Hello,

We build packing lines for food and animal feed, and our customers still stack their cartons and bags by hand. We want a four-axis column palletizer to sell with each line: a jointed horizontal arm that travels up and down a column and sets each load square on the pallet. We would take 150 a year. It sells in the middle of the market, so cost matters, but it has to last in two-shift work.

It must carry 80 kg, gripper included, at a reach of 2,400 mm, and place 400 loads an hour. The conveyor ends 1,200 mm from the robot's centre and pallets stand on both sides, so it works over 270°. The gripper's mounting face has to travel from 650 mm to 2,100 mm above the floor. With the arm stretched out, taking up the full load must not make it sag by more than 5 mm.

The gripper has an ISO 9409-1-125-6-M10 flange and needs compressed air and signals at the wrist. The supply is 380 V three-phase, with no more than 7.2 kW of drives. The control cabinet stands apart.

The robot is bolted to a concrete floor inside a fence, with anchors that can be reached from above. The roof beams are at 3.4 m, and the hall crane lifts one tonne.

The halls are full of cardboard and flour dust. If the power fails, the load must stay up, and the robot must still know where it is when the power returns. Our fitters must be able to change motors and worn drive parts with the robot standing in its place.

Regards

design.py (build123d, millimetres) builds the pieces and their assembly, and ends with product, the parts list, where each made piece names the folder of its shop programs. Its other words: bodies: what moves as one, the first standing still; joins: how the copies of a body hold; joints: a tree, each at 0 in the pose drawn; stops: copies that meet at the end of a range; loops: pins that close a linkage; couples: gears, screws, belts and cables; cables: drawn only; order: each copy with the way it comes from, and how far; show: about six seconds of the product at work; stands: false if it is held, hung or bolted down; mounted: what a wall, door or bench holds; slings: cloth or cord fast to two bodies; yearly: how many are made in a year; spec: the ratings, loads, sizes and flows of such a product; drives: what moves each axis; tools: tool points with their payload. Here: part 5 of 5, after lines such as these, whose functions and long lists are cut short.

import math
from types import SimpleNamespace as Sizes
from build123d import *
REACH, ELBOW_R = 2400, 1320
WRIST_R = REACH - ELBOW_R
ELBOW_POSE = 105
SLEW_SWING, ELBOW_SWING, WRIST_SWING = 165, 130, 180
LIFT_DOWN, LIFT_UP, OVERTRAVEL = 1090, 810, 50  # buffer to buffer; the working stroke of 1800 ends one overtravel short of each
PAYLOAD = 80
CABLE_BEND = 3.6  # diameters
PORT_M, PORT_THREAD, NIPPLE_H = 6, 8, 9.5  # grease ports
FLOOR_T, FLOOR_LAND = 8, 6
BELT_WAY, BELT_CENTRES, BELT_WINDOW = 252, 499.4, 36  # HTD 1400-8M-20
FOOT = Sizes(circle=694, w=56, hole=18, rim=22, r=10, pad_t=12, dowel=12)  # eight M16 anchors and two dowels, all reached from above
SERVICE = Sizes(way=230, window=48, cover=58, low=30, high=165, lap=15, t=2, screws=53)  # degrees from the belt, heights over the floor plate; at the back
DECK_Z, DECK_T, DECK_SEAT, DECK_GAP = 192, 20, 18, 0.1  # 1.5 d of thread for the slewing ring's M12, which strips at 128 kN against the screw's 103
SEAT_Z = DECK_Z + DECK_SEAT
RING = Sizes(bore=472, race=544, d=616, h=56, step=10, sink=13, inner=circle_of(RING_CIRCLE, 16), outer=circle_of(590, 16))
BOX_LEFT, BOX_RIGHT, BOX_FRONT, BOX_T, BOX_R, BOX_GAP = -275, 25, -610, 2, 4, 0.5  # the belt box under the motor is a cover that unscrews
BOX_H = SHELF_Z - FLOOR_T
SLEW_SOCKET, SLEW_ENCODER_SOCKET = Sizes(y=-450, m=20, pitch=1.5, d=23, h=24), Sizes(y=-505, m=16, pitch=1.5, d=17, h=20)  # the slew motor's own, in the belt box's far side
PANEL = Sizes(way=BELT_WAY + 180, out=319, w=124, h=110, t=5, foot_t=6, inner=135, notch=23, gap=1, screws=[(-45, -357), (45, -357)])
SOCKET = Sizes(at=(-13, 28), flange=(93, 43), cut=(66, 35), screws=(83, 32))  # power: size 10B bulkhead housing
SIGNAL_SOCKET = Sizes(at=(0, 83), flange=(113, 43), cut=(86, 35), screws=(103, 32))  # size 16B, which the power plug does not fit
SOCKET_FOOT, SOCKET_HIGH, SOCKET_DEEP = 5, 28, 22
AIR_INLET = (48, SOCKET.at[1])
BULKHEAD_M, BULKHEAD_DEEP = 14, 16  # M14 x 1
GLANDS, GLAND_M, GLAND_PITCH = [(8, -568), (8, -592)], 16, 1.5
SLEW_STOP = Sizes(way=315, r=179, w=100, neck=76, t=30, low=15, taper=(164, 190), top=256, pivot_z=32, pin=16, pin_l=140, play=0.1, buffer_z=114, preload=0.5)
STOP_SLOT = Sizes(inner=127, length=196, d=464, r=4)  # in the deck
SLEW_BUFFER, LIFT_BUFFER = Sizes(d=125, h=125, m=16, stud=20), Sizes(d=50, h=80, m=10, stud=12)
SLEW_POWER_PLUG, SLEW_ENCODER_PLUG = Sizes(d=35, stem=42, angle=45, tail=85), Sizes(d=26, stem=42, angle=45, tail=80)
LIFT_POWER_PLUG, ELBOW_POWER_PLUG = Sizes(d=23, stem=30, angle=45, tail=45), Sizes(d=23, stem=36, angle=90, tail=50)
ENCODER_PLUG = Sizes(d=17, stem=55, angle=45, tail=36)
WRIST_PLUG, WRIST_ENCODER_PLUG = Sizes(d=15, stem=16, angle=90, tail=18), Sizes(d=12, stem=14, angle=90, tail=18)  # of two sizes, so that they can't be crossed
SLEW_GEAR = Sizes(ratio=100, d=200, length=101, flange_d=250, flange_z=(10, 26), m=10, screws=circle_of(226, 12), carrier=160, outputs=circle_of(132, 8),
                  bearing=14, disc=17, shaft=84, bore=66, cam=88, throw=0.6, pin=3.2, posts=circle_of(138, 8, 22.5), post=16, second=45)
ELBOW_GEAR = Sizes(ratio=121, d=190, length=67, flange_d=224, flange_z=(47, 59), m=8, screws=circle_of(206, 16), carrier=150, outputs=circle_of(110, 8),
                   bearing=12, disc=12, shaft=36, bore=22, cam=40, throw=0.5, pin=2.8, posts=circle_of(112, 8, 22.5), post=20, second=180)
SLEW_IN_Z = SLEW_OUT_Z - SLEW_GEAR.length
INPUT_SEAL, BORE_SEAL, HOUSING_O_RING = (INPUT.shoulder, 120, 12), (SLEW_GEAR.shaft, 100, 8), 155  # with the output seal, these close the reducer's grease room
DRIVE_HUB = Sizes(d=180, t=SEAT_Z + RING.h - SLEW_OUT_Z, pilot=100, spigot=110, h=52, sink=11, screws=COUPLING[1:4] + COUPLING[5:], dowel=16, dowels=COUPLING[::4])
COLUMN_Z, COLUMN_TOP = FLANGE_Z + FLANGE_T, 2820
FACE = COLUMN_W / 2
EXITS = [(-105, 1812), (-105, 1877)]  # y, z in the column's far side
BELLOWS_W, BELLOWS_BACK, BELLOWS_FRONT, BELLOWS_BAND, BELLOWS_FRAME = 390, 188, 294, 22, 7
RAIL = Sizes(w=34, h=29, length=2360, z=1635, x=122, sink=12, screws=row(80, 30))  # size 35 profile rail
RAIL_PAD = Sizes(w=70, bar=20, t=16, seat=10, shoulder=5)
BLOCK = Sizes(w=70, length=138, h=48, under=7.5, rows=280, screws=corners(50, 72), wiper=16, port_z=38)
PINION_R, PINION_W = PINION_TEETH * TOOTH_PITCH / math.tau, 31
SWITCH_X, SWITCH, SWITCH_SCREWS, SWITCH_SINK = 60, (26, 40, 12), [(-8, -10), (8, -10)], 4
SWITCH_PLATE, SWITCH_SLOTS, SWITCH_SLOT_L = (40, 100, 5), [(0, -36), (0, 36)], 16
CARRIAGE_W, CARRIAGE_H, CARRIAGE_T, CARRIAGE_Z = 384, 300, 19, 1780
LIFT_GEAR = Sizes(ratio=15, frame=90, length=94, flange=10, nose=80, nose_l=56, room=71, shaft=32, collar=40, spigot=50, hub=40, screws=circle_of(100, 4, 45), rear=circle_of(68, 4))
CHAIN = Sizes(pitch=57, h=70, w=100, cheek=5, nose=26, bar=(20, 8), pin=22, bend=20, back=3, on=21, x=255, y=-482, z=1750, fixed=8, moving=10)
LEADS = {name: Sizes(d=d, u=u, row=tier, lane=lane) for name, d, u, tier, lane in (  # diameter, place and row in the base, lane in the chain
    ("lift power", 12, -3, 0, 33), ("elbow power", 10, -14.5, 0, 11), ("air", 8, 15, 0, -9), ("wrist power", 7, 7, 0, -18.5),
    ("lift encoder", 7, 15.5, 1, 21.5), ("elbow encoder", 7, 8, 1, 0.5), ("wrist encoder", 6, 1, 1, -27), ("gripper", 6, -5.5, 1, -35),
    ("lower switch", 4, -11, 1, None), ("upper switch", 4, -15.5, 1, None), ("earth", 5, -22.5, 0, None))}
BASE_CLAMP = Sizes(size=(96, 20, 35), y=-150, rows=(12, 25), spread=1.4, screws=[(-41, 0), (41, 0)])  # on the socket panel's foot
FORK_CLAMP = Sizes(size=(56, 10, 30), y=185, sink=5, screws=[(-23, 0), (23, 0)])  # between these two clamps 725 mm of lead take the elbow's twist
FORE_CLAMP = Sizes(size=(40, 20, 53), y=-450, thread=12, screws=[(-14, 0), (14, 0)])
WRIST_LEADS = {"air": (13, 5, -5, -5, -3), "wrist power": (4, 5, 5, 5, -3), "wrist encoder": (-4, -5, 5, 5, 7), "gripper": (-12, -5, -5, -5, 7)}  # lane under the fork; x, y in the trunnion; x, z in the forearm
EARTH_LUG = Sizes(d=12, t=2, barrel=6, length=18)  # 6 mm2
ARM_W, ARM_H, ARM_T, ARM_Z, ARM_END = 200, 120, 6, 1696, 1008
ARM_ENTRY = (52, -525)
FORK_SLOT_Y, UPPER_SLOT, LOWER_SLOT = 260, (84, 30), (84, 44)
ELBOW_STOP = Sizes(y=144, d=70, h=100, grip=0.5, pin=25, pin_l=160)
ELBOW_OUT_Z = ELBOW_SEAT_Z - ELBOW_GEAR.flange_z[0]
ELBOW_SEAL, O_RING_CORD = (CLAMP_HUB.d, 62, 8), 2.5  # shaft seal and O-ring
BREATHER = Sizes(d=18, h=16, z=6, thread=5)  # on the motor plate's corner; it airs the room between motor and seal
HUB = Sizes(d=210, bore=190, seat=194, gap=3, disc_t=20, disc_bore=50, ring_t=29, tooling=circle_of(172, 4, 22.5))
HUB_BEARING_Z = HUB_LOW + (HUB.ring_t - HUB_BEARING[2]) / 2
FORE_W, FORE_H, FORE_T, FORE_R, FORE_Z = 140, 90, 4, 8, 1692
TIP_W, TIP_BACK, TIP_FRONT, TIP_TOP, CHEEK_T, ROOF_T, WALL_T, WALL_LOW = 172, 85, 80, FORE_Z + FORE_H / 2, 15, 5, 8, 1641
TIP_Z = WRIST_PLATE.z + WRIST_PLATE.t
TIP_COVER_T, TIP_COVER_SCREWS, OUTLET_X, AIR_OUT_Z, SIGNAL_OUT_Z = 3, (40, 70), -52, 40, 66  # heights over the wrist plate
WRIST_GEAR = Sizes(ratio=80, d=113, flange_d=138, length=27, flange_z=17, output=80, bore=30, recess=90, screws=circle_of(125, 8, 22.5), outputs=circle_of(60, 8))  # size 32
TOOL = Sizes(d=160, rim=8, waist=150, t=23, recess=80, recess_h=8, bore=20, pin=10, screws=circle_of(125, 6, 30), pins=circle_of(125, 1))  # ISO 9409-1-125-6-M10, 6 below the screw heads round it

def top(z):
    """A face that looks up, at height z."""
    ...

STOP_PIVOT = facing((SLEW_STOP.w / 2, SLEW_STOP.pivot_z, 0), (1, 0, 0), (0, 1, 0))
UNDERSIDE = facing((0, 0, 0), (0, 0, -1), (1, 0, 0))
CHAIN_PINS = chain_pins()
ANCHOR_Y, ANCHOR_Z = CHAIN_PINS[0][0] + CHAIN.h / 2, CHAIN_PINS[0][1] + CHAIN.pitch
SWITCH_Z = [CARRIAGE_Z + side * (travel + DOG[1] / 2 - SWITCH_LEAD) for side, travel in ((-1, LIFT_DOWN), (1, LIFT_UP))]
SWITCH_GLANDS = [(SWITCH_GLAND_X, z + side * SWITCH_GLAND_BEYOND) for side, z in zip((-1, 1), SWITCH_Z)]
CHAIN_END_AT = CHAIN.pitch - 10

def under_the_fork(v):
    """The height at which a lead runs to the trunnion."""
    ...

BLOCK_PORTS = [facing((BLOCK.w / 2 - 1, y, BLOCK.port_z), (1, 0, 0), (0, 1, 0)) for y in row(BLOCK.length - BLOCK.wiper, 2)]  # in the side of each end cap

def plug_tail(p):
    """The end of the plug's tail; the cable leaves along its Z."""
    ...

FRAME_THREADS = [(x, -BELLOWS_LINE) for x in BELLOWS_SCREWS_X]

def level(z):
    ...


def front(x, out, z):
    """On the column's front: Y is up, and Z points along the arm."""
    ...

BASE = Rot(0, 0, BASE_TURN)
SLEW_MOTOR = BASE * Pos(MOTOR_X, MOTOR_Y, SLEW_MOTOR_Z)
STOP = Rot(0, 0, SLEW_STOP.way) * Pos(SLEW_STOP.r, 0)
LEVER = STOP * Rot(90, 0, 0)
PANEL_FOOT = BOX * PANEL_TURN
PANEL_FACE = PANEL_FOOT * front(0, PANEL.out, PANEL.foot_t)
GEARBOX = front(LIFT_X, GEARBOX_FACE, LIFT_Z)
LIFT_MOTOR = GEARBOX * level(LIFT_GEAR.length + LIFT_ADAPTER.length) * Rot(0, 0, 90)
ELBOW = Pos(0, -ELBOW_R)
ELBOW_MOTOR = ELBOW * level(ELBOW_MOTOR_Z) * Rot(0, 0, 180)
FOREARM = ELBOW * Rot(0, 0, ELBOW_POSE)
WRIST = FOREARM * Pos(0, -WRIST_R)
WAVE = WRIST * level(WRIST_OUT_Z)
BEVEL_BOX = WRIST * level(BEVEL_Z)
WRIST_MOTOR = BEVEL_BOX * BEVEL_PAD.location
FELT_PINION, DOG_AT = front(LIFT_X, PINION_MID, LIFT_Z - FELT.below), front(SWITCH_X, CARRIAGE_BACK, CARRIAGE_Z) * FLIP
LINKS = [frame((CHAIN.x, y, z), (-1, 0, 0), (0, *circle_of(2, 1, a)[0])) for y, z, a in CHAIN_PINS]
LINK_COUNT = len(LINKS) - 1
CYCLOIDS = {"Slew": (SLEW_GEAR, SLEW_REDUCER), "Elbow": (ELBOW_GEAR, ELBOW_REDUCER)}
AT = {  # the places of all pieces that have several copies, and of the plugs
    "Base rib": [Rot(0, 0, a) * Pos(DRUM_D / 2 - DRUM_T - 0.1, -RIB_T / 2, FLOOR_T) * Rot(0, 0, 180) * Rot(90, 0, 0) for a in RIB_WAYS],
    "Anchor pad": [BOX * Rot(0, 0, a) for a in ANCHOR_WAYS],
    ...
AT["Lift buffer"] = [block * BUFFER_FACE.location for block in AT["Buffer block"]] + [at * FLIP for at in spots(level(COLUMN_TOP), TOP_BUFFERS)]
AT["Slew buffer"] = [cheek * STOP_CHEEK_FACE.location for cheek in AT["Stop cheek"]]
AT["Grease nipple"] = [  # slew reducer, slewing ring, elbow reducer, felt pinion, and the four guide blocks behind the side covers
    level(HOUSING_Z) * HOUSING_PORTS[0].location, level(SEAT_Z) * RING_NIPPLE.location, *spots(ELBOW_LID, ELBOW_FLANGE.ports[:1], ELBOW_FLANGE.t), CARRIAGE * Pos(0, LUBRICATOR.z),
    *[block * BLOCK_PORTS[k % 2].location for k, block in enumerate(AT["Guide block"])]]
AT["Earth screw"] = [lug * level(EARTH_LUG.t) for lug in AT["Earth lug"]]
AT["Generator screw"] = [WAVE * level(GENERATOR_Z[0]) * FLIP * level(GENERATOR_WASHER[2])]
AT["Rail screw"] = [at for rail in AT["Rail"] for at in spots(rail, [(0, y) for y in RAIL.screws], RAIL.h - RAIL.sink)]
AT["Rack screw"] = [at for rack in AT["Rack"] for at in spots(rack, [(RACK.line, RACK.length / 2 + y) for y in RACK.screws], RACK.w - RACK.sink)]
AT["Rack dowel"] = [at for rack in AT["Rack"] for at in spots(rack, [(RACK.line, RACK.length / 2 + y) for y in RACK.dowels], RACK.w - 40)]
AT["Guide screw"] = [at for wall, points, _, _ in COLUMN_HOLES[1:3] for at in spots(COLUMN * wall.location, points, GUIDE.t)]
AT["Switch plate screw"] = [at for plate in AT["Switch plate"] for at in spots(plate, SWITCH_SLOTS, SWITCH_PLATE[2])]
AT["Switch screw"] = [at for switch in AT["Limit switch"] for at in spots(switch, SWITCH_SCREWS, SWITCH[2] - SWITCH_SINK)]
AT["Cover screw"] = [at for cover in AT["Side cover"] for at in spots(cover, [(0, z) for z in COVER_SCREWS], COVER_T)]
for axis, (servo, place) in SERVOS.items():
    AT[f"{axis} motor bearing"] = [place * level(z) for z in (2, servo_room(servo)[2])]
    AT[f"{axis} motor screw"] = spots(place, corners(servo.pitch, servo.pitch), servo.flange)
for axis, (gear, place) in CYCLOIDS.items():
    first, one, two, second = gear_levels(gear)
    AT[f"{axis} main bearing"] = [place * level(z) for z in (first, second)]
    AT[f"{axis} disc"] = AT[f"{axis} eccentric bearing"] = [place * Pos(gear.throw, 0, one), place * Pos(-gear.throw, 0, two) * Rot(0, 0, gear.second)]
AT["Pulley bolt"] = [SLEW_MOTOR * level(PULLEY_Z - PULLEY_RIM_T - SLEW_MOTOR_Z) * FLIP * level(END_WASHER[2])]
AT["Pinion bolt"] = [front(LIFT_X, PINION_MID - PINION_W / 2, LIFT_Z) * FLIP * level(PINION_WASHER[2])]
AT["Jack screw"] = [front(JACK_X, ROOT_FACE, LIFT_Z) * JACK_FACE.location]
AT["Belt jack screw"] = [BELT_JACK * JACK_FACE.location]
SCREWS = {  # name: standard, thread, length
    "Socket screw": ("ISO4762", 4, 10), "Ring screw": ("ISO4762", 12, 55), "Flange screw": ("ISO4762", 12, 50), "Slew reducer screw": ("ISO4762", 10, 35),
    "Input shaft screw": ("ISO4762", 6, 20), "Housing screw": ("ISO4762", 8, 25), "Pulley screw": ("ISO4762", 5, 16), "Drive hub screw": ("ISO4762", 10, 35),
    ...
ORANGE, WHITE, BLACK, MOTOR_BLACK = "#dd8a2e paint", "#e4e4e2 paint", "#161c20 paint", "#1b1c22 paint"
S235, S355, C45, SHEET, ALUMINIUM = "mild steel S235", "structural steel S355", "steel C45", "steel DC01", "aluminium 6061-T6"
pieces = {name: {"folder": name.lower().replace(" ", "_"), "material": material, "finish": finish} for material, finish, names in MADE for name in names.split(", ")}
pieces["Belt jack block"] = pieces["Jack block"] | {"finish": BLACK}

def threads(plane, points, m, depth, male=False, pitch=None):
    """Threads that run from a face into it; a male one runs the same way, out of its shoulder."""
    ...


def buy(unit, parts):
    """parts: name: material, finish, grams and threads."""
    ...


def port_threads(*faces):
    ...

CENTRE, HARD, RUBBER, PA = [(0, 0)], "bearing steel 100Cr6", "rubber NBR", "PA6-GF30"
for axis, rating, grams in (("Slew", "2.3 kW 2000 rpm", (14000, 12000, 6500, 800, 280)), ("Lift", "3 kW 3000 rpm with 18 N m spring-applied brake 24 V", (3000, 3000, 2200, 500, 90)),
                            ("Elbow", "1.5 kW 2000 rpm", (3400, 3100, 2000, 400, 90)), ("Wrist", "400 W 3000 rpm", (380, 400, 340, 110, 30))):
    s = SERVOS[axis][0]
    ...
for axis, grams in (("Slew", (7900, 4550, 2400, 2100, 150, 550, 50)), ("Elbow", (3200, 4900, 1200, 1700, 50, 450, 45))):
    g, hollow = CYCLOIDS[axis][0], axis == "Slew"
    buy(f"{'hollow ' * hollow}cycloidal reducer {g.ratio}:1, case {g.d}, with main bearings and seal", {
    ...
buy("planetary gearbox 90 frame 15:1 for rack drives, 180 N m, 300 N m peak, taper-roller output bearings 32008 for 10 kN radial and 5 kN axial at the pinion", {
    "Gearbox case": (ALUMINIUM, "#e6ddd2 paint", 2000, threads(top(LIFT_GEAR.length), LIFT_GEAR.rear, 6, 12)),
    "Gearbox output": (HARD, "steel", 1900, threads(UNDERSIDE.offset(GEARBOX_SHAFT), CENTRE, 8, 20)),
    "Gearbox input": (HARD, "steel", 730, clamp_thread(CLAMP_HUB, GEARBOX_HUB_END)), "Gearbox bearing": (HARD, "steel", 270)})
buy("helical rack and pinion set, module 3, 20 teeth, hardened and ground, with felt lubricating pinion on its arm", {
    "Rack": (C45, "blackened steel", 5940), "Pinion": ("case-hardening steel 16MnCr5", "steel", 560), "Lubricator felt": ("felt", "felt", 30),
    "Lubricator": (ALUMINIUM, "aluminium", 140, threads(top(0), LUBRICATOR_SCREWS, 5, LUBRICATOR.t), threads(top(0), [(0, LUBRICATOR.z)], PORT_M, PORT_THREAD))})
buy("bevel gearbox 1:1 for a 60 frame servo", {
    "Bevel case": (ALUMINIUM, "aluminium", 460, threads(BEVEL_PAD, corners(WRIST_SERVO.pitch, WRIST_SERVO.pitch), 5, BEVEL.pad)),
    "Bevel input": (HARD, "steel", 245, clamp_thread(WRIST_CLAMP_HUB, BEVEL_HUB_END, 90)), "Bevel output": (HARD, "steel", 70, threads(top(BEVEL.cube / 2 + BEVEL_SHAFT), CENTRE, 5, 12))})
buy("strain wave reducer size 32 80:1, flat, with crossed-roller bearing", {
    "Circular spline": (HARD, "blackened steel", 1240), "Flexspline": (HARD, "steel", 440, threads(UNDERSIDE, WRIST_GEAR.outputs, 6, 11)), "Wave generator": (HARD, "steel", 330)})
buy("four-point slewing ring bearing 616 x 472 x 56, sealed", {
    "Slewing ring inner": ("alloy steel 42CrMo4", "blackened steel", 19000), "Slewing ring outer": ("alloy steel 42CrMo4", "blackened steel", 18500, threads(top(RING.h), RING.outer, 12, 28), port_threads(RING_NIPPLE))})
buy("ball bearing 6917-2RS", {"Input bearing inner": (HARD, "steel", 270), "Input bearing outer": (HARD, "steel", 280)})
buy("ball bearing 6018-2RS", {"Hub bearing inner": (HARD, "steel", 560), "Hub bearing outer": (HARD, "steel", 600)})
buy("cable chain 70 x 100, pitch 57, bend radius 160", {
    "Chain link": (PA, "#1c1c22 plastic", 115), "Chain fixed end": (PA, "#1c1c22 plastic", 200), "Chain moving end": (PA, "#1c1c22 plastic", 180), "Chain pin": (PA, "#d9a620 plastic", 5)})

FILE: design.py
for unit, name, *part in (
    (f"profile rail size 35 x {RAIL.length}", "Rail", HARD, "steel", 14850),
    ("ball guide block size 35, long, with wipers", "Guide block", HARD, "steel", 1900, threads(top(BLOCK.h), BLOCK.screws, 8, 12), port_threads(*BLOCK_PORTS)),
    ("timing belt HTD 1400-8M-20", "Belt", "rubber CR", "black rubber", 160),
    ("way bellows 390 x 106, lower", "Lower bellows", "fabric", "#1d1d27 plastic", 1800),
    ("way bellows 390 x 106, upper", "Upper bellows", "fabric", "#1d1d27 plastic", 1800),
    ("end frame for way bellows 390 x 106", "Bellows frame", ALUMINIUM, "#1d1d27 paint", 230, threads(top(BELLOWS_FRAME), FRAME_THREADS, 4, BELLOWS_FRAME)),
    *[(f"{rating} polyurethane buffer {s.d} x {s.h}, 90 Shore A, on a steel base with M{s.m} stud", name, "TPU", "black rubber", grams, threads(Plane.XY, CENTRE, s.m, s.stud, True))
      for rating, name, s, grams in (("1850 J 100 kN", "Slew buffer", SLEW_BUFFER, 2100), ("140 J 12 kN", "Lift buffer", LIFT_BUFFER, 220))],
    (f"polyurethane spring sleeve {ELBOW_STOP.d} x {ELBOW_STOP.pin} x {ELBOW_STOP.h}, 90 Shore A", "Elbow buffer", "TPU", "black rubber", 400),
    (f"hardened dowel pin ISO 8734 A, {ELBOW_STOP.pin} m6 x {ELBOW_STOP.pin_l}, 58 HRC", "Elbow stop pin", HARD, "steel", 615),
    ("grease nipple DIN 71412 A M6", "Grease nipple", "free-cutting steel 11SMnPb30", "zinc steel", 3, threads(Plane.XY, CENTRE, PORT_M, 5.5, True)),
    ("screw plug M6 with sealing ring", "Screw plug", "free-cutting steel 11SMnPb30", "zinc steel", 3, threads(Plane.XY, CENTRE, PORT_M, 6, True)),
    ("breather cap M6", "Breather", "PA6", "black plastic", 4, threads(Plane.XY, CENTRE, PORT_M, BREATHER.thread, True)),
    ("blanking plug for a 16 mm hole", "Blanking plug", "TPE", "#3a3a42 plastic", 1.5),
    ("earth ring terminal M6 for 6 mm2, with toothed washer", "Earth lug", "copper", "tin", 4),
    ("split cable clamp for eleven leads, strain relief", "Base clamp", "PP", "black plastic", 50),
    ("split cable clamp for four leads, strain relief", "Fork clamp", "PP", "black plastic", 14),
    ("split cable clamp for four leads with two M5 nuts, strain relief", "Forearm clamp", "PP", "black plastic", 38, threads(top(0), FORE_CLAMP.screws, 5, FORE_CLAMP.thread)),
    ("cable clamp insert for chain 70 x 100, strain relief", "Chain clamp", "rubber EPDM", "black rubber", 75),
    ("sealing cap VK 20 x 4", "Sealing cap", RUBBER, "black rubber", 3),
    ("shaft end washer 5.5 x 20 x 2", "Generator washer", C45, "blackened steel", 5),
    ("inductive limit switch 24 V PNP, normally closed, range 8 mm", "Limit switch", "PBT-GF30", "yellow plastic", 40),
    ("rectangular connector size 10B, bulkhead housing with three 6-pole modules, 500 V 16 A", "Socket", "aluminium A380", "grey paint", 230),
    ("rectangular connector size 16B, bulkhead housing with four 17-pole signal modules, 160 V 10 A", "Signal socket", "aluminium A380", "grey paint", 280),
    ("push-in bulkhead fitting M14 x 1 for 8 mm hose", "Air fitting", "brass C360", "nickel", 25, threads(Plane.XY, CENTRE, BULKHEAD_M, 7, True, 1)),
    ("round socket 8-pin 24 V, M14 x 1 panel thread", "Gripper socket", "brass C360", "nickel", 22, threads(Plane.XY, CENTRE, BULKHEAD_M, 7, True, 1)),
    *[(f"round {kind} socket M{s.d}, keyed, M{s.m} x {s.pitch} panel thread", name, "brass C360", "nickel", grams, threads(Plane.XY, CENTRE, s.m, 7, True, s.pitch))
      for kind, name, s, grams in (("4-pole 630 V 28 A power", "Slew socket", SLEW_SOCKET, 75), ("8-pole encoder", "Slew encoder socket", SLEW_ENCODER_SOCKET, 35))],
    ("cable gland M16 x 1.5 for 4 to 10 mm", "Gland", "PA6", "black plastic", 8, threads(Plane.XY, CENTRE, GLAND_M, 8, True, GLAND_PITCH)),
    ("grommet 44 for a 50 mm hole", "Grommet", "rubber EPDM", "black rubber", 12),
    ("grommet 36 for a 44 mm hole in a thick wall", "Hub grommet", "rubber EPDM", "black rubber", 12),
    ("edge protection strip for 15 mm plate", "Fork grommet", "rubber EPDM", "black rubber", 12),
    ("cable protection bush 48 for a 56 mm bore", "Trunnion bush", "TPU", "black rubber", 13),
    ("shaft seal 48 x 62 x 8", "Elbow shaft seal", RUBBER, "black rubber", 16),
    ("shaft seal 95 x 120 x 12", "Slew input seal", RUBBER, "black rubber", 65),
    ("circlip DIN 471 90 x 3", "Circlip", "spring steel", "blackened steel", 45),
    ("shaft end washer 13.5 x 70 x 5", "Pulley washer", C45, "blackened steel", 145),
    ("shaft end washer 9 x 44 x 3", "Pinion washer", C45, "blackened steel", 34),
    *[(f"angled {kind} plug M{p.d}, keyed", name, "zinc", "#3a3a42 paint", grams, threads(UNDERSIDE, CENTRE, p.d, p.d / 2, False, 1)) for kind, name, p, grams in (
        ("power", "Slew power plug", SLEW_POWER_PLUG, 220), ("encoder", "Slew encoder plug", SLEW_ENCODER_PLUG, 120), ("power and brake", "Lift power plug", LIFT_POWER_PLUG, 70),
        ("power", "Elbow power plug", ELBOW_POWER_PLUG, 75), ("encoder", "Encoder plug", ENCODER_PLUG, 45), ("power", "Wrist plug", WRIST_PLUG, 18),
        ("encoder", "Wrist encoder plug", WRIST_ENCODER_PLUG, 12))],
):
    buy(unit, {name: part})
pieces |= {name: {"bought": f"{standard} M{m}x{length}"} for name, (standard, m, length) in SCREWS.items()}
pieces |= {name: {"bought": standard} for name, standard in (
    ("Shelf washer", "ISO7089 M10"), ("Mesh washer", "ISO7089 M10"), ("Stop pivot", f"ISO2338 {SLEW_STOP.pin}x{SLEW_STOP.pin_l}"), ("Rack dowel", "ISO2338 8x40"), ("Root dowel", "ISO2338 10x30"),
    ("Wrist dowel", "ISO2338 6x40"), ("Elbow O-ring", f"ORING {ELBOW_GEAR.d - 4}x{O_RING_CORD}"), ("Slew O-ring", f"ORING {HOUSING_O_RING}x{O_RING_CORD}"),
    ("Coupling dowel", f"ISO2338 {DRIVE_HUB.dowel}x30"))}
for finish, names in ((WHITE, "Flange screw"), (ORANGE, "Root screw, Trunnion screw, Wrist plate screw, Mesh screw, Mesh washer"), ("blackened steel", "Elbow flange screw"),
                      ("zinc steel", "Slew motor screw, Lift motor screw, Elbow motor screw, Cover screw, Upper bracket screw, Lower bracket screw")):
    for name in names.split(", "):
        pieces[name]["finish"] = finish


def copies(names):
    """All copies of the pieces named; a name with a number is that copy alone."""
    return [copy for name in names.split(", ") for copy in ([name] if name[-1].isdigit() or name[0] == "@" else [f"{name}-{k + 1}" for k in range(len(AT.get(name, [0])))])]


def stator_side(axis):
    return f"{axis} motor case, {axis} stator, {axis} encoder, {axis} motor bearing" + ", Lift brake" * (axis == "Lift")


def chain_pins_of(k):
    return f"Chain pin-{2 * k + 1}, Chain pin-{2 * k + 2}"


bodies = {
    "base": "Floor plate",
    "slew stop": "Slew stop",
    "column": "Slew carrier, Slew bore seal, Grease nipple-2, Hand cover, Hand cover screw, Cap rest, Bellows hanger, Blanking plug-4, Blanking plug-5, Stop pin screw, "
              "Drive hub, Drive hub screw, Drive plate, Coupling dowel, Coupling screw, Cable sleeve, Sleeve screw, Slewing ring outer, Column flange, Flange screw, Stop pin, Column, Rail pad, Rack pad, Buffer block, "
              "Lift buffer, Lifting lug, Lug tie, Earth lug-3, Earth screw-3, Top plate, Cap hood, Cap end, Cap screw, Rail, Rail screw, Rack, Rack screw, Rack dowel, Switch plate, Switch plate screw, "
              "Limit switch, Switch screw, Grommet-1, Grommet-2, Gland-3, Gland-4, Bellows guide, Guide screw, Bellows tray, Tray screw, Lower bellows, Upper bellows, Bellows frame-1, Bellows frame-4, Tray frame screw, Top frame screw, "
              f"Chain anchor, Anchor screw, Chain fixed end, Chain clamp-1, {chain_pins_of(0)}, " + ", ".join(f"Chain end screw-{k}" for k in range(1, 5)),
    "carriage": "Guide block, Carriage plate, Block screw, Side cover, Cover screw, Switch dog, Dog screw, Lubricator, Lubricator screw, Lower bracket, Lower bracket screw, Lower frame screw, "
                "Upper bracket, Upper bracket screw, Upper frame screw, Bellows frame-2, Bellows frame-3, Mesh plate, Mesh washer, Mesh screw, Jack screw, Gearbox case, Gearbox bearing, Gearbox screw, Lift adapter, Lift adapter screw, "
                f"{stator_side('Lift')}, Lift motor screw, Lift power plug, Encoder plug, Root plate, Jack block, Arm tube, Doubler, Upper fork, Lower fork, Fork web, Cable hatch, Hatch screw, "
                "Grommet-3, Root dowel, Root screw, Elbow reducer case, Elbow main bearing, Elbow output seal, Elbow O-ring, Elbow flange, Elbow flange screw, Elbow shaft seal, Elbow motor plate, "
                f"Elbow plate screw, {stator_side('Elbow')}, Elbow motor screw, Elbow power plug, Trunnion, Trunnion screw, Hub bearing inner, Circlip, Chain bracket, Chain bracket screw, "
                "Elbow stop pin, Elbow buffer, Fork grommet, Fork clamp, Fork clamp screw, Trunnion bush, Breather, Blanking plug-2, Blanking plug-3, Screw plug-3, Chain moving end, Chain clamp-2, "
                + ", ".join([f"Chain end screw-{k}" for k in range(5, 9)] + copies("Grease nipple")[2:]),
    "forearm": "Elbow carrier, Hub screw, Hub bearing outer, Hub shell, Hub disc, Hub ring, Forearm tube, Striker rib, Wrist wall, Wrist cheek, Wrist roof, Wrist cover, Wrist cover screw, Gripper socket, "
               f"Air fitting-2, Wrist plate, Wrist dowel, Wrist plate screw, Circular spline, Wrist adapter, Wave screw, Bevel case, Bevel screw, {stator_side('Wrist')}, Wrist motor screw, Wrist plug, "
               "Wrist encoder plug, Hub grommet, Forearm clamp, Forearm clamp screw",
    "tool": "Flexspline, Tool flange, Tool flange screw, Sealing cap",
    "slew rotor": "Slew rotor, Motor pulley, Pulley flange, Pulley washer, Pulley bolt",
    "slew input": "Slew eccentric shaft, Input shaft, Input shaft screw, Input bearing inner, Reducer pulley, Pulley screw",
    "pinion": "Gearbox output, Pinion, Pinion washer, Pinion bolt",
    "felt pinion": "Lubricator felt",
    "lift rotor": "Lift rotor, Gearbox input, Lift clamp screw",
    "elbow rotor": "Elbow rotor, Elbow eccentric shaft, Elbow clamp screw",
    "wrist input": "Wave generator, Bevel output, Generator washer, Generator screw",
    "wrist rotor": "Wrist rotor, Bevel input, Wrist clamp screw",
    **{f"{axis.lower()} disc {k}": f"{axis} disc-{k}, {axis} eccentric bearing-{k}" for axis in CYCLOIDS for k in (1, 2)},
    **{f"link {k}": f"Chain link-{k}, {chain_pins_of(k)}" for k in range(1, LINK_COUNT + 1)},
}

JOINS = {
    "weld": {"Floor plate": "Anchor pad, Drum, Base rib, Shelf post, Socket plate, Stop cheek, Stop lug", "Drum": "Anchor pad, Base rib, Deck, Motor shelf", "Motor shelf": "Shelf post, Socket plate, Belt jack block",
             "Deck": "Stop cheek, Base rib", "Column": "Column flange, Rail pad, Rack pad, Buffer block, Lifting lug, Lug tie, Top plate", "Top plate": "Bellows hanger", "Cap hood": "Cap end, Cap rest",
             "Panel foot": "Socket panel", "Forearm tube": "Striker rib",
             "Root plate": "Arm tube, Doubler, Jack block", "Arm tube": "Doubler, Upper fork, Lower fork", "Fork web": "Upper fork, Lower fork",
             "Hub shell": "Hub disc, Hub ring, Forearm tube", "Wrist wall": "Forearm tube, Wrist cheek, Wrist roof", "Wrist roof": "Wrist cheek"},
    "press": {"Input shaft": "Input bearing inner", "Bearing housing": "Slew input seal", "Trunnion": "Hub bearing inner, Trunnion bush", "Elbow flange": "Elbow shaft seal", "Tool flange": "Sealing cap",
              "Drum": "Blanking plug-1", "Lift adapter": "Blanking plug-2", "Elbow motor plate": "Blanking plug-3", "Column flange": "Blanking plug-4, Blanking plug-5", "Elbow stop pin": "Elbow buffer, Upper fork, Lower fork",
              # dowels are m6 in H7, a light drive fit, and are drawn at their nominal size
              "Stop pivot": "Stop lug", "Drive hub": "Coupling dowel", "Rack pad": "Rack dowel", "Carriage plate": "Root dowel", "Wrist plate": "Wrist dowel"},
    "glue": {"Lower bellows": "Bellows frame-1, Bellows frame-2", "Upper bellows": "Bellows frame-3, Bellows frame-4"},  # by the bellows' maker
    "clamp": {"Chain fixed end": "Chain clamp-1", "Chain moving end": "Chain clamp-2", "Gearbox input": "Lift rotor", "Elbow eccentric shaft": "Elbow rotor", "Bevel input": "Wrist rotor"},
    "snap": {"Trunnion": "Circlip", "Column": "Grommet-1, Grommet-2", "Arm tube": "Grommet-3", "Lower fork": "Fork grommet", "Hub shell": "Hub grommet"},
}


def way(place, *v):
    """A direction of a frame, in the product's axes."""
    return (place * Pos(*v)).position - place.position


def hinge(name, on, moves, place, swing=None, axis=None):
    return {"name": name, "type": "hinge", "on": on, "moves": moves, "at": place.position, "axis": axis or way(place, 0, 0, 1), **({"range": swing} if swing else {})}


Z, X, Y = Vector(0, 0, 1), Vector(1, 0, 0), Vector(0, 1, 0)
CHAIN_BENDS = [0] + [a[2] - b[2] for a, b in zip(CHAIN_PINS, CHAIN_PINS[1:])]
CHAIN_LOOP = CHAIN.fixed + 5
CHAIN_BODIES = ["column", *[f"link {k}" for k in range(1, LINK_COUNT + 1)], "carriage"]
SLOT_END = Vector(DECK_Z + DECK_T - SLEW_STOP.pivot_z, STOP_SLOT.length / 2)
STOP_SWING = round(math.degrees(math.atan2(SLOT_END.Y, SLOT_END.X) - math.asin(SLEW_STOP.t / 2 / SLOT_END.length)), 1)  # until the lever meets the deck


def chain_hinge(k):
    """The links hang on one another from both ends, and meet at the bottom of the loop. Each swings freely on its captive pins, between its two stops."""
    ends, axis = (CHAIN_BODIES[k:k + 2], -X) if k < CHAIN_LOOP else (CHAIN_BODIES[k:k + 2][::-1], X)
    return hinge(f"chain {k + 1}", *ends, LINKS[k], [1 - CHAIN.back - CHAIN_BENDS[k], CHAIN.on - 0.5 - CHAIN_BENDS[k]], axis) | {"slack": True}

joints = [
    hinge("slew", "base", "column", level(SEAT_Z + RING.h / 2), [-SLEW_SWING, SLEW_SWING]),
    {"name": "lift", "type": "slide", "on": "column", "moves": "carriage", "at": front(0, FACE + RAIL_PAD.seat + RAIL.h / 2, CARRIAGE_Z).position, "axis": Z, "range": [-LIFT_DOWN, LIFT_UP]},
    hinge("elbow", "carriage", "forearm", ELBOW * level(ELBOW_OUT_Z), [-ELBOW_SWING - ELBOW_POSE, ELBOW_SWING - ELBOW_POSE]),
    hinge("wrist", "forearm", "tool", WAVE, [-WRIST_SWING, WRIST_SWING]),
    hinge("slew input", "base", "slew input", level(SLEW_IN_Z)),
    hinge("slew rotor", "base", "slew rotor", SLEW_MOTOR),
    hinge("pinion", "carriage", "pinion", GEARBOX),
    hinge("felt pinion", "carriage", "felt pinion", FELT_PINION),
    hinge("slew stop", "base", "slew stop", LEVER * STOP_PIVOT.location * level(-SLEW_STOP.w / 2), [-STOP_SWING, STOP_SWING]) | {"holds_by": ["Slew buffer-1", "Slew stop-1"]},
    hinge("lift rotor", "carriage", "lift rotor", LIFT_MOTOR),
    hinge("elbow rotor", "carriage", "elbow rotor", ELBOW_MOTOR),
    hinge("wrist input", "forearm", "wrist input", BEVEL_BOX),
    hinge("wrist rotor", "forearm", "wrist rotor", WRIST_MOTOR),
    *[hinge(f"{axis.lower()} disc {k}", shaft, f"{axis.lower()} disc {k}", place, axis=Z) for axis, shaft in (("Slew", "slew input"), ("Elbow", "elbow rotor")) for k, place in enumerate(AT[f"{axis} disc"], 1)],
    *[chain_hinge(k) for k in (*range(CHAIN_LOOP), *range(LINK_COUNT, CHAIN_LOOP, -1))],
]


def geared(follows, drive, ratio, between):
    return {"follows": follows, "drive": drive, "ratio": ratio, "between": copies(between), "unit": True}


couples = [
    geared("slew input", "slew", -SLEW_GEAR.ratio, "Slew eccentric shaft, Slew carrier"),
    {"follows": "slew rotor", "drive": "slew input", "between": copies("Motor pulley, Reducer pulley"), "belt": "Belt-1"},
    geared("pinion", "lift", -math.degrees(1 / PINION_R), "Pinion, Rack-2"),
    geared("felt pinion", "lift", -math.degrees(1 / PINION_R), "Lubricator felt, Rack-2"),
    geared("lift rotor", "pinion", LIFT_GEAR.ratio, "Gearbox input, Gearbox output"),
    geared("elbow rotor", "elbow", -ELBOW_GEAR.ratio, "Elbow eccentric shaft, Elbow carrier"),
    geared("wrist input", "wrist", -WRIST_GEAR.ratio, "Wave generator, Flexspline"),
    geared("wrist rotor", "wrist input", 1, "Bevel input, Bevel output"),
    *[geared(f"{axis.lower()} disc {k}", axis.lower(), gear.ratio + 1, f"{axis} disc-{k}, {axis} carrier") for axis, (gear, _) in CYCLOIDS.items() for k in (1, 2)],
]


# ---------------------------------------------------------------- order of assembly
def put(names, direction=Z, travel=60):
    return {"put": copies(names), "from": direction, "travel": travel}


def each(name, travel=30):
    """Copies that each go in along their own axis, those that look the same way together."""
    ways = {}
    for copy, place in zip(copies(name), AT[name]):
        ways.setdefault(tuple(round(c, 6) for c in way(place, 0, 0, 1)), []).append(copy)
    return [{"put": together, "from": direction, "travel": travel} for direction, together in ways.items()]


def screw_in(*names):
    return [step for name in names for step in each(name, SCREWS[name][2] + 5)]


def one(copy, travel=30):
    name, _, k = copy.rpartition("-")
    return put(copy, way(AT[name][int(k) - 1], 0, 0, 1), travel)


def singly(name, *path):
    """Screws that stand round something go in one by one; a None in the path is the way out from the slew axis."""
    return [{"put": [copy], "path": [move or Vector(place.position.X, place.position.Y) for move in path]} for copy, place in zip(copies(name), AT[name])]


def aside(name, first, *steps):
    return {"group": name, "steps": [{"put": copies(first)}, *steps]}


def servo(axis):
    return f"{stator_side(axis)}, {axis} rotor"


def cycloid(axis):
    return ", ".join(f"{axis} {part}" for part in ("reducer case", "carrier", "eccentric shaft", "disc", "eccentric bearing", "main bearing", "output seal")) + ", Slew bore seal" * (axis == "Slew")


OUT, BACK = way(FOREARM, 0, -1, 0), way(BASE * Rot(0, 0, BELT_WAY + SERVICE.way), 1, 0, 0)
RAIL_END, INWARD, REAR = RAIL.z - RAIL.length / 2 - BLOCK.length / 2 - 2, way(STOP, -1, 0, 0), way(PANEL_FOOT, 0, -1, 0)
order = [
    {"put": copies("Floor plate")}, put("Drum"), put("Anchor pad", Z, 260), put("Base rib, Stop cheek, Stop lug", Z, 260), put("Deck", Z, 80), put("Shelf post, Socket plate", Z, 260), put("Motor shelf", Z, 200),
    put("Belt jack block"), *[{"put": [copy], "path": [way(at, 0, 0, SLEW_BUFFER.stud + 1), INWARD * SLEW_STOP.r, way(at, 0, 0, SLEW_BUFFER.h / 2), Z * 200]} for copy, at in zip(copies("Slew buffer"), AT["Slew buffer"])],
    put("Slew stop", Z, 260), {"put": copies("Stop pivot"), "path": [INWARD * SLEW_STOP.r, Z * 260]},
    *each("Slew socket"), *each("Slew encoder socket"), put("Gland-1, Gland-2", Z, 30), one("Earth lug-2"), one("Earth screw-2"),
    put("Slewing ring inner, Slewing ring outer", Z, 100), *screw_in("Ring screw"), one("Grease nipple-2", 40), one("Blanking plug-1"),
    aside("housing", "Bearing housing", put("Slew input seal", Z, 40)),
    aside("slew gear", cycloid("Slew"), put("Input shaft", -Z), *screw_in("Input shaft screw"), put("Slew O-ring", -Z, 80), one("Screw plug-2"),
          put("@housing", -Z, 80), *screw_in("Housing screw"),
          put("Input bearing inner, Input bearing outer", -Z), put("Reducer pulley", -Z), *screw_in("Pulley screw")),
    put("@slew gear", Z, 230), *screw_in("Slew reducer screw"), one("Grease nipple-1"), one("Screw plug-1"),
    put("Drive hub"), *screw_in("Drive hub screw"), put("Drive plate"), put("Coupling dowel", Z, 40), *screw_in("Coupling screw"), put("Cable sleeve", Z, 260), *screw_in("Sleeve screw"),
    aside("column", "Column flange", put("Column"), put("Rail pad, Rack pad, Buffer block", -Y), put("Lifting lug-1", X), put("Lifting lug-2", -X), put("Lug tie", Z, 260), put("Top plate"), put("Bellows hanger"),
          put("Stop pin", -Z), *screw_in("Stop pin screw"), put("Blanking plug-4, Blanking plug-5", Z, 20),
          put("Rail", -Y), *screw_in("Rail screw"),
          *[{"put": copies(pair), "path": [Z * (RAIL_END - CARRIAGE_Z - side * BLOCK.rows / 2), -Y * 120]} for side, pair in ((1, "Guide block-1, Guide block-2"), (-1, "Guide block-3, Guide block-4"))],
          put("Rack-1", -Y), put("Rack-2", -Y), *screw_in("Rack screw"), put("Rack dowel", -Y), *each("Lift buffer", 20), one("Earth lug-3"), one("Earth screw-3"),
          put("Switch plate", -Y), *screw_in("Switch plate screw"), put("Limit switch", -Y), *screw_in("Switch screw"), put("Grommet-1, Grommet-2", X, 20), put("Gland-3, Gland-4", -Y, 30),
          put("Bellows guide-1", X), put("Bellows guide-2", -X), *screw_in("Guide screw"), put("Chain anchor", X), *screw_in("Anchor screw")),
    put("@column", Z, 100), *singly("Flange screw", Z * 50, None),
    put("Hand cover", Y), *screw_in("Hand cover screw"),
    aside("carriage", "Carriage plate", put("Switch dog", Y), *screw_in("Dog screw")),
    # the service pin, in the lock holes of carriage and column, carries the arm until the lift motor is on
    put("@carriage", -Y, 100), *screw_in("Block screw"), {"put": copies("Lubricator, Lubricator felt"), "path": [-X * 6.5, -Z * 200, -Y * 100]}, *screw_in("Lubricator screw"),
    *[one(nipple, 60) for nipple in copies("Grease nipple")[3:]],
    aside("arm", "Root plate", put("Arm tube", -Y), put("Doubler"), put("Jack block", -Y), put("Lower fork", -Z), put("Fork web", -Y), put("Upper fork"), put("Grommet-3", Z, 20),
          put("Fork grommet", -Z, 30), put("Elbow buffer", X, 160), put("Elbow stop pin", -Z, 170)),
    put("@arm", -Y), *[one(screw, 35) for screw in copies("Root screw")], put("Root dowel", -Y, 40),
    aside("lift gear", "Mesh plate", put("Gearbox case, Gearbox output, Gearbox input, Gearbox bearing", -Y, 100), *screw_in("Gearbox screw"), put("Pinion", Y), put("Pinion washer", Y),
          *screw_in("Pinion bolt"), put("Lift adapter", -Y, 90), *screw_in("Lift adapter screw")),
    {"put": ["@lift gear"], "path": [-X * 6.5, -Y * 150]}, put("Mesh washer", -Y), *screw_in("Mesh screw", "Jack screw"),
    put(servo("Lift"), -Y, 70), {"put": copies("Lift motor screw"), "path": [-Y * 330, Z * 200]}, *each("Lift clamp screw", 80), one("Blanking plug-2"),
    *each("Lift power plug"), one("Encoder plug-1"),
    aside("ribbed tube", "Forearm tube", put("Striker rib", -OUT)),
    aside("forearm", "Hub shell", put("Hub disc"), put("Hub ring", -Z), put("@ribbed tube", OUT), put("Wrist wall", OUT), put("Wrist cheek", OUT), put("Wrist roof"),
          {"put": copies("Hub grommet"), "path": [-OUT * HUB.bore / 2, -Z * 120]}),
    put("@forearm", OUT, 300), put(cycloid("Elbow"), Z, 80), *screw_in("Hub screw"),
    aside("trunnion", "Trunnion", put("Hub bearing inner, Hub bearing outer"), put("Circlip", Z, 20), *each("Trunnion bush")), put("@trunnion", -Z, 70), *screw_in("Trunnion screw"),
    put("Elbow O-ring", Z, 20), aside("elbow lid", "Elbow flange", put("Elbow shaft seal", -Z, 25)), put("@elbow lid", Z, 90), *screw_in("Elbow flange screw"), one("Grease nipple-3"), one("Screw plug-3"),
    put("Elbow motor plate"), *screw_in("Elbow plate screw"), put(servo("Elbow"), Z, 70), *screw_in("Elbow motor screw"), *each("Elbow clamp screw", 100), one("Blanking plug-3"), *each("Breather"),
    *each("Elbow power plug"), one("Encoder plug-2"), put("Fork clamp", -Z), *screw_in("Fork clamp screw"),
    {"put": copies("Forearm clamp"), "path": [-Z * 3, OUT * WRIST_R]}, *screw_in("Forearm clamp screw"),
    aside("wrist", "Wrist plate", put("Circular spline, Flexspline, Wave generator"), put("Wrist adapter"), *screw_in("Wave screw"),
          put("Bevel case, Bevel input, Bevel output"), *screw_in("Bevel screw"), put("Generator washer", -Z), *screw_in("Generator screw"),
          put("Tool flange", -Z), *screw_in("Tool flange screw"), put("Sealing cap", -Z, 20), put(servo("Wrist"), -OUT), *screw_in("Wrist motor screw"),
          *each("Wrist clamp screw", 50), *each("Wrist plug"), *each("Wrist encoder plug")),
    put("@wrist", OUT, 320), put("Wrist dowel", -Z, 50), *screw_in("Wrist plate screw"),
    put("Wrist cover", OUT), *screw_in("Wrist cover screw"), put("Air fitting-2, Gripper socket", OUT, 30),
    put("Chain bracket", X), *screw_in("Chain bracket screw"),
    # the chain is bought with its pins in, and is hung on as a whole; listed link by link
    *[{"put": [link], "in_place": "threaded"} for link in copies("Chain fixed end, Chain link, Chain moving end")], *each("Chain pin", 12), *screw_in("Chain end screw"), put("Chain clamp", -Y, 70),
    put("Side cover", Z, CARRIAGE_H + 20), *screw_in("Cover screw"),
    aside("lower bellows", "Lower bellows", put("Bellows frame-1", -Z), put("Bellows frame-2"), put("Bellows tray", -Z), put("Lower bracket"), *screw_in("Tray frame screw", "Lower frame screw")),
    {"put": ["@lower bellows"], "path": [-Y * 160, -Z * 40, -X * 600]}, *screw_in("Tray screw"), *singly("Lower bracket screw", -Y * 80, -Z * 100),
    aside("upper bellows", "Upper bellows", put("Bellows frame-3", -Z), put("Bellows frame-4"), put("Upper bracket", -Z), *screw_in("Upper frame screw")),
    {"put": ["@upper bellows"], "path": [-Y * 130, -X * 500]}, *screw_in("Upper bracket screw", "Top frame screw"),
    put("Cable hatch", -Z), *screw_in("Hatch screw"),
    aside("cap", "Cap hood", put("Cap end-1", Y), put("Cap end-2", -Y), put("Cap rest", -Z)), put("@cap", Z, 130), *screw_in("Cap screw"),
    aside("slew motor", "Slew motor plate", put(servo("Slew"), Z, 90), *screw_in("Slew motor screw"), put("Motor pulley", -Z, 80), put("Pulley flange", -Z), put("Pulley washer", -Z), *screw_in("Pulley bolt")),
    # the belt goes in over the loose socket panel and through the drum, and with the belt box off and the motor slid back it is slipped up over both pulleys
    {"put": ["@slew motor"], "path": [Z * 60, way(BASE, 0, -400, 0)]}, {"put": copies("Belt"), "in_place": "threaded"},
    *screw_in("Belt jack screw"), put("Shelf washer", Z, 20), *screw_in("Shelf screw"), put("Belt box", way(BASE, -1, -1, 0).normalized(), 100), *screw_in("Belt box screw"),
    *each("Slew power plug"), *each("Slew encoder plug"),
    aside("panel", "Panel foot", put("Socket panel"), *each("Socket"), *each("Signal socket"), *screw_in("Socket screw"), one("Air fitting-1"),
          put("Base clamp"), *screw_in("Clamp screw"), one("Earth lug-1"), one("Earth screw-1")),
    put("@panel", REAR, 240), *screw_in("Panel screw"), put("Service cover", BACK), *screw_in("Service screw"),
]


# ---------------------------------------------------------------- harness inside the covers
def run(d, *stations):
    """A stretch of cable through (body, point) corners, each rounded."""
    places = [(body, Vector(p)) for body, p in stations]
    headings = [(b - a).normalized() for (_, a), (_, b) in zip(places, places[1:])]
    through = [[*places[0], headings[0]]]
    for (body, p), u, v in zip(places[1:], headings, headings[1:]):
        cut = CABLE_BEND * d * math.tan(math.radians(u.get_angle(v)) / 2) + 1
        through += [[body, p - u * cut, u], [body, p + v * cut, v]]
    return through + [[*places[-1], headings[-1]]]


def on(body, place, *points):
    return [(body, (place * Pos(*p)).position) for p in points]


def into(body, plug, copy, sizes, straight):
    """The last two stations: in line with a plug's tail, and on it."""
    return on(body, AT[plug][copy] * plug_tail(sizes), (0, 0, straight), (0, 0, 0))


WORLD, SOCKET_BACK, SOCKET_Z = Location(), BOX_RIGHT - BULKHEAD_DEEP, FLOOR_T + BOX_H / 2


def off_the_panel(x, z, deep=SOCKET_DEEP):
    """The first two stations: on the back of a socket, and in line with it."""
    return on("base", PANEL_FACE, (x, z, -deep), (x, z, -deep - 25))


def up_the_sleeve(lead):
    """From its socket, through the clamp and up the hollow reducer; power and air lie below the signals."""
    u, s, (across, height) = lead.u, BASE_CLAMP, (SOCKET, SIGNAL_SOCKET)[lead.row].at
    x, z, y = s.spread * u, s.rows[lead.row], (7, -8)[lead.row]
    first = off_the_panel(*AIR_INLET, BULKHEAD_DEEP) if lead is LEADS["air"] else off_the_panel(across + u, height)
    return run(lead.d, *first, *on("base", PANEL_FOOT, (x, s.y - 35, PANEL.foot_t + z), (x, s.y + 35, PANEL.foot_t + z), (u, y, z), (u, y, COLUMN_Z + 30)))


def through_the_chain(lead, exit, dy, dz):
    x, y, z, inside = CHAIN.x + lead.lane, EXITS[exit][0] + dy, EXITS[exit][1] + dz, FACE - 60
    out = on("column", WORLD, (inside + dz, y, z - 150), (inside + dz, y, z), (x, y, z), (x, CHAIN_PINS[0][0], ANCHOR_Z + 52), (x, CHAIN_PINS[0][0], ANCHOR_Z))
    links = [[body, (link * Pos(CHAIN.pitch / 2, 0, -lead.lane)).position, way(link, 1, 0, 0)] for body, link in zip(CHAIN_BODIES[1:-1], LINKS)]
    return up_the_sleeve(lead) + run(lead.d, *out) + links


def off_the_chain(lead, z, *last):
    return run(lead.d, *on("carriage", WORLD, (CHAIN.x + lead.lane, CHAIN.y, CHAIN.z + CHAIN_END_AT), (CHAIN.x + lead.lane, CHAIN.y, z)), *last)


def into_the_arm(lead, z, dx, dy, lane, lane_z, *last):
    entry = ARM_ENTRY[0] + dx, ARM_ENTRY[1] + dy
    return off_the_chain(lead, z, *on("carriage", WORLD, (*entry, z), (*entry, lane_z), (lane, -ARM_END + 100, lane_z)), *last)


SLOT_Y = FORK_SLOT_Y - ELBOW_R


def round_the_elbow(name, dx, dy):
    """Down through the lower fork and its clamp, and up through the trunnion."""
    lane, u, v, _, _ = WRIST_LEADS[name]
    under = under_the_fork(v)
    return into_the_arm(LEADS[name], 1868 + dy / 2, dx, dy, lane, 1668, *on(
        "carriage", ELBOW, (lane, FORK_SLOT_Y, 1668), (lane, FORK_SLOT_Y, under), (lane, FORK_CLAMP.y - 20, under), (u, v, under), (u, v, HUB_BEARING_Z + 16)))


def along_the_forearm(name, *last):
    """Loose as far as the clamp; beyond it lies a loop of slack, so that the wrist's cover and cartridge can be drawn out before they are unplugged."""
    d, (*_, u, height) = LEADS[name].d, WRIST_LEADS[name]
    z, wide, step = FORE_Z + height, math.copysign(2 * CABLE_BEND * d + 2.5, u), math.copysign(12, height)
    near, start = u - wide / 8, FORE_CLAMP.y - 25
    loop = [(u, -45, z), (u, start, z), (near, start - 195, z), (near + wide, start - 195, z + step), (near + wide, start - 45, z + step), (near, start - 45, z + 2 * step),
            (u, start - 215, z + 2 * step), (u, start - 275, z)]
    return run(d, *on("forearm", FOREARM, *loop), *last)


def to_limit_switch(lead, k):
    """Up inside the column, out through a gland, and back along the wall to the switch's end."""
    (x, z), side = SWITCH_GLANDS[k], (-1, 1)[k]
    inside, over, y, end = 40 - FACE - lead.u, -FACE - 42, -FACE - SWITCH_PLATE[2] - SWITCH[2] / 2, SWITCH_Z[k] + side * SWITCH[1] / 2
    return up_the_sleeve(lead) + run(lead.d, *on("column", WORLD, (x, inside, z - 60), (x, inside, z), (x, over, z), (x, over, z - 28 * side), (x, y, z - 60 * side), (x, y, end)))


def to_outlet(z):
    return on("forearm", WRIST, (OUTLET_X, 260, TIP_Z + z), (OUTLET_X, BULKHEAD_DEEP - TIP_COVER_T - TIP_FRONT, TIP_Z + z))


def to_lug(body, copy):
    return on(body, AT["Earth lug"][copy], *[(EARTH_LUG.length + x, 0, EARTH_LUG.barrel / 2 + 0.2) for x in (25, 0)])


def cable(d, through, finish="black rubber"):
    return {"d": d, "finish": finish, "through": through}


GREEN, EARTH = "#2f9a48 plastic", "#b5c22e plastic"
LIFT_POWER, ELBOW_POWER, AIR, WRIST_POWER, LIFT_ENCODER, ELBOW_ENCODER, WRIST_ENCODER, GRIPPER, LOWER_SWITCH, UPPER_SWITCH, EARTH_LEAD = LEADS.values()
# The cabinet is left out: it takes 380 V three-phase through an isolator and a 20 A breaker, and holds the drives, the braking resistor and the encoders' batteries.
# Rails: DC link 540 V 20 A (drives); 24 V 5 A, fused (brake, switches, gripper, gate lock); 5 V 0.2 A from each drive (encoder); air 6 bar.
# The column's leads end at the two sockets and the air inlet on the socket panel, and the slew motor's at two round sockets in the belt box.
# The power socket carries 9 phases and the brake's pair, with earth on its frame; the signal socket 32 cores and their screens on 68 contacts. The leads round the elbow are torsion-rated robot cable.
# Each drive limits its current to what gives the peak under "drives", which is less than the 16 A of the contacts.
# Slew:  drive 1, 7 A, 14 A peak, 4 x 1.5 mm2 (10 mm); encoder on drive 1's serial input (8 mm, green).
# Lift:  drive 2, 9 A, 15.5 A peak, 4 x 2.5 mm2 with 2 x 0.75 mm2 for the brake, 24 V 0.9 A from the brake relay (12 mm); encoder on drive 2 (7 mm, green).
# Elbow: drive 3, 5 A, 12 A peak, 4 x 1.5 mm2 (10 mm); encoder on drive 3 (7 mm).
# Wrist: drive 4, 1.5 A, 4.5 A peak, 4 x 0.75 mm2 (7 mm); encoder on drive 4 (6 mm).
# Limit switches: 24 V, normally closed, on the controller's overtravel inputs (4 mm each). Gripper: 8 x 0.25 mm2 (6 mm) to the wrist cover.
# The stop buttons on cabinet and fence, and the fence's gate, open a two-channel safety relay: the drives stop, then it drops the brake relay and their torque-off inputs.
# The gate's lock is shut by a spring and opened by 24 V, which reach it only with that relay dropped and the standstill monitors on the slew and elbow motors' leads at rest; a handle inside opens it by hand.
# Each drive shorts its motor through resistors when it trips or loses the mains (dynamic brake); past that, the buffers stop slew and elbow, which gravity does not load.
# Earth: 6 mm2 from the power socket to the panel and to the column, and from the slew motor's socket to the base; carriage and forearm through the green-yellow cores and bare flanges of their motors. No fans on the robot.
cables = [
    cable(10, run(10, *on("base", BASE, (SOCKET_BACK, SLEW_SOCKET.y, SOCKET_Z), (-90, SLEW_SOCKET.y, 22), (-90, GLANDS[0][1], 22), (*GLANDS[0], 22), (*GLANDS[0], 200)),
                  *into("base", "Slew power plug", 0, SLEW_POWER_PLUG, 70))),
    cable(8, run(8, *on("base", BASE, (SOCKET_BACK, SLEW_ENCODER_SOCKET.y, SOCKET_Z), (-70, SLEW_ENCODER_SOCKET.y, 32), (-70, GLANDS[1][1], 32), (*GLANDS[1], 32), (*GLANDS[1], 200)),
                 *into("base", "Slew encoder plug", 0, SLEW_ENCODER_PLUG, 50)), GREEN),
    cable(LIFT_POWER.d, through_the_chain(LIFT_POWER, 1, 8, 8) + off_the_chain(LIFT_POWER, 1890, *into("carriage", "Lift power plug", 0, LIFT_POWER_PLUG, 70))),
    cable(LIFT_ENCODER.d, through_the_chain(LIFT_ENCODER, 1, -8, 8) + off_the_chain(
        LIFT_ENCODER, 1868, *on("carriage", WORLD, (200, -560, 1868)), *into("carriage", "Encoder plug", 0, ENCODER_PLUG, 40)), GREEN),
    cable(ELBOW_POWER.d, through_the_chain(ELBOW_POWER, 1, 8, -8) + into_the_arm(
        ELBOW_POWER, 1876, -9, 9, -3, 1700, *on("carriage", WORLD, (-3, SLOT_Y - 4, 1700), (-3, SLOT_Y - 4, 1793)), *into("carriage", "Elbow power plug", 0, ELBOW_POWER_PLUG, 88))),
    cable(ELBOW_ENCODER.d, through_the_chain(ELBOW_ENCODER, 1, -8, -8) + into_the_arm(
        ELBOW_ENCODER, 1876, -9, -9, 8, 1715, *on("carriage", WORLD, (8, SLOT_Y - 8, 1715), (8, SLOT_Y - 8, 1792), (12, SLOT_Y - 135, 1792), (12, SLOT_Y - 135, 1850)),
        *into("carriage", "Encoder plug", 1, ENCODER_PLUG, 80))),
    # the gripper's air, open from the inlet to the wrist cover, with its valves on the gripper: a hose of 5.5 bore, drawn as a solid cable
    cable(AIR.d, through_the_chain(AIR, 0, 8, 8) + round_the_elbow("air", 2, 12) + along_the_forearm("air", *to_outlet(AIR_OUT_Z))),
    cable(WRIST_POWER.d, through_the_chain(WRIST_POWER, 0, -8, 8) + round_the_elbow("wrist power", 3, -12)
          + along_the_forearm("wrist power", *into("forearm", "Wrist plug", 0, WRIST_PLUG, 15))),
    cable(WRIST_ENCODER.d, through_the_chain(WRIST_ENCODER, 0, 8, -8) + round_the_elbow("wrist encoder", 12, 4)
          + along_the_forearm("wrist encoder", *into("forearm", "Wrist encoder plug", 0, WRIST_ENCODER_PLUG, 40))),
    cable(GRIPPER.d, through_the_chain(GRIPPER, 0, -8, -8) + round_the_elbow("gripper", 12, -5) + along_the_forearm("gripper", *to_outlet(SIGNAL_OUT_Z))),
    cable(LOWER_SWITCH.d, to_limit_switch(LOWER_SWITCH, 0)),
    cable(UPPER_SWITCH.d, to_limit_switch(UPPER_SWITCH, 1)),
    cable(EARTH_LEAD.d, run(EARTH_LEAD.d, *off_the_panel(SOCKET.at[0] - 28, SOCKET.at[1] - 10), *to_lug("base", 0)), EARTH),
    cable(EARTH_LEAD.d, run(EARTH_LEAD.d, *on("base", BASE, *[(SOCKET_BACK - x, SLEW_SOCKET.y + y, SOCKET_Z) for x, y in ((0, 7), (21, 7), (21, 36))]), *to_lug("base", 1)), EARTH),
    cable(EARTH_LEAD.d, up_the_sleeve(EARTH_LEAD) + run(
        EARTH_LEAD.d, *on("column", WORLD, (FACE - 60, EXITS[0][0], EXITS[0][1] - 150), (FACE - 60, *EXITS[0]), (FACE + 25, *EXITS[0])), *to_lug("column", 2)), EARTH),
]


# ---------------------------------------------------------------- one palletizing cycle
def travel(start, end, seconds):
    """From one pose (lift in steps of two chain links, slew, elbow) to the next; the wrist keeps the carton square."""
    count, steps = abs(end[0] - start[0]), []
    for k in range(1, count + 1):
        n, slew, elbow = (a + (b - a) * k / count for a, b in zip(start, end))
        rolled = dict(enumerate(CHAIN_BENDS, -round(n)))
        chain = {f"chain {i + 1}": rolled.get(i, 0) - CHAIN_BENDS[i] for i in range(1, LINK_COUNT) if i != CHAIN_LOOP}
        steps.append({"move": {"lift": 2 * CHAIN.pitch * n, "slew": slew, "elbow": elbow, "wrist": -slew - elbow, **chain}, "seconds": seconds / count, "steady": True})
    return steps


HOME, PICK, CLEAR_OF_STACK, PLACE = (0, 0, 0), (-7, -45, -135), (4, 60, -70), (2, 90, -45)

product = {
    "name": "RL-80-2400-LZ column palletizer",
    "yearly": 150,
    "pieces": pieces,
    "bodies": {body: copies(names) for body, names in bodies.items()},
    "joins": [[a, b, kind] for kind, pairs in JOINS.items() for piece, others in pairs.items() for a in copies(piece) for b in copies(others)],
    "joints": joints,
    "loops": [{"between": CHAIN_BODIES[CHAIN_LOOP:CHAIN_LOOP + 2], "at": LINKS[CHAIN_LOOP].position, "axis": X}],
    "couples": couples,
    "stops": [{"joint": "lift", "at": -LIFT_DOWN, "between": ["Carriage plate-1", "Lift buffer-1"]}, {"joint": "lift", "at": LIFT_UP, "between": ["Carriage plate-1", "Lift buffer-3"]},
              *[{"joint": "slew stop", "at": side * STOP_SWING, "between": ["Slew stop-1", "Deck-1"]} for side in (-1, 1)]],
    "slings": [["Lower bellows-1", "column", "carriage"], ["Upper bellows-1", "column", "carriage"]],
    "drives": [
        {"joint": "slew", "by": copies("Slew stator, Slew rotor"), "rated": 1100, "peak": 2450, "speed": 80, "brake": False},
        {"joint": "lift", "by": copies("Lift stator, Lift rotor"), "rated": 3900, "peak": 7000, "speed": 650, "brake": True},
        {"joint": "elbow", "by": copies("Elbow stator, Elbow rotor"), "rated": 650, "peak": 1600, "speed": 100, "brake": False},
        {"joint": "wrist", "by": copies("Wrist stator, Wrist rotor"), "rated": 70, "peak": 200, "speed": 200, "brake": False},
    ],
    "tools": [{"on": "Tool flange-1", "at": (WAVE * level(-TOOL.t)).position, "payload_kg": PAYLOAD}],
    "cables": cables,
    "order": order,
    "show": [*travel(HOME, PICK, 1.6), *travel(PICK, CLEAR_OF_STACK, 2.3), *travel(CLEAR_OF_STACK, PLACE, 0.7), *travel(PLACE, HOME, 1.4)],
    "stands": False,
    "mounted": ["Floor plate-1"],  # anchored to the floor of a fenced cell
    "spec": {"grams": 740000, "volts": 380, "watts": 7200, "mates": [["Tool flange-1", "PCD 125"], ["Floor plate-1", f"PCD {FOOT.circle}"]]},
}
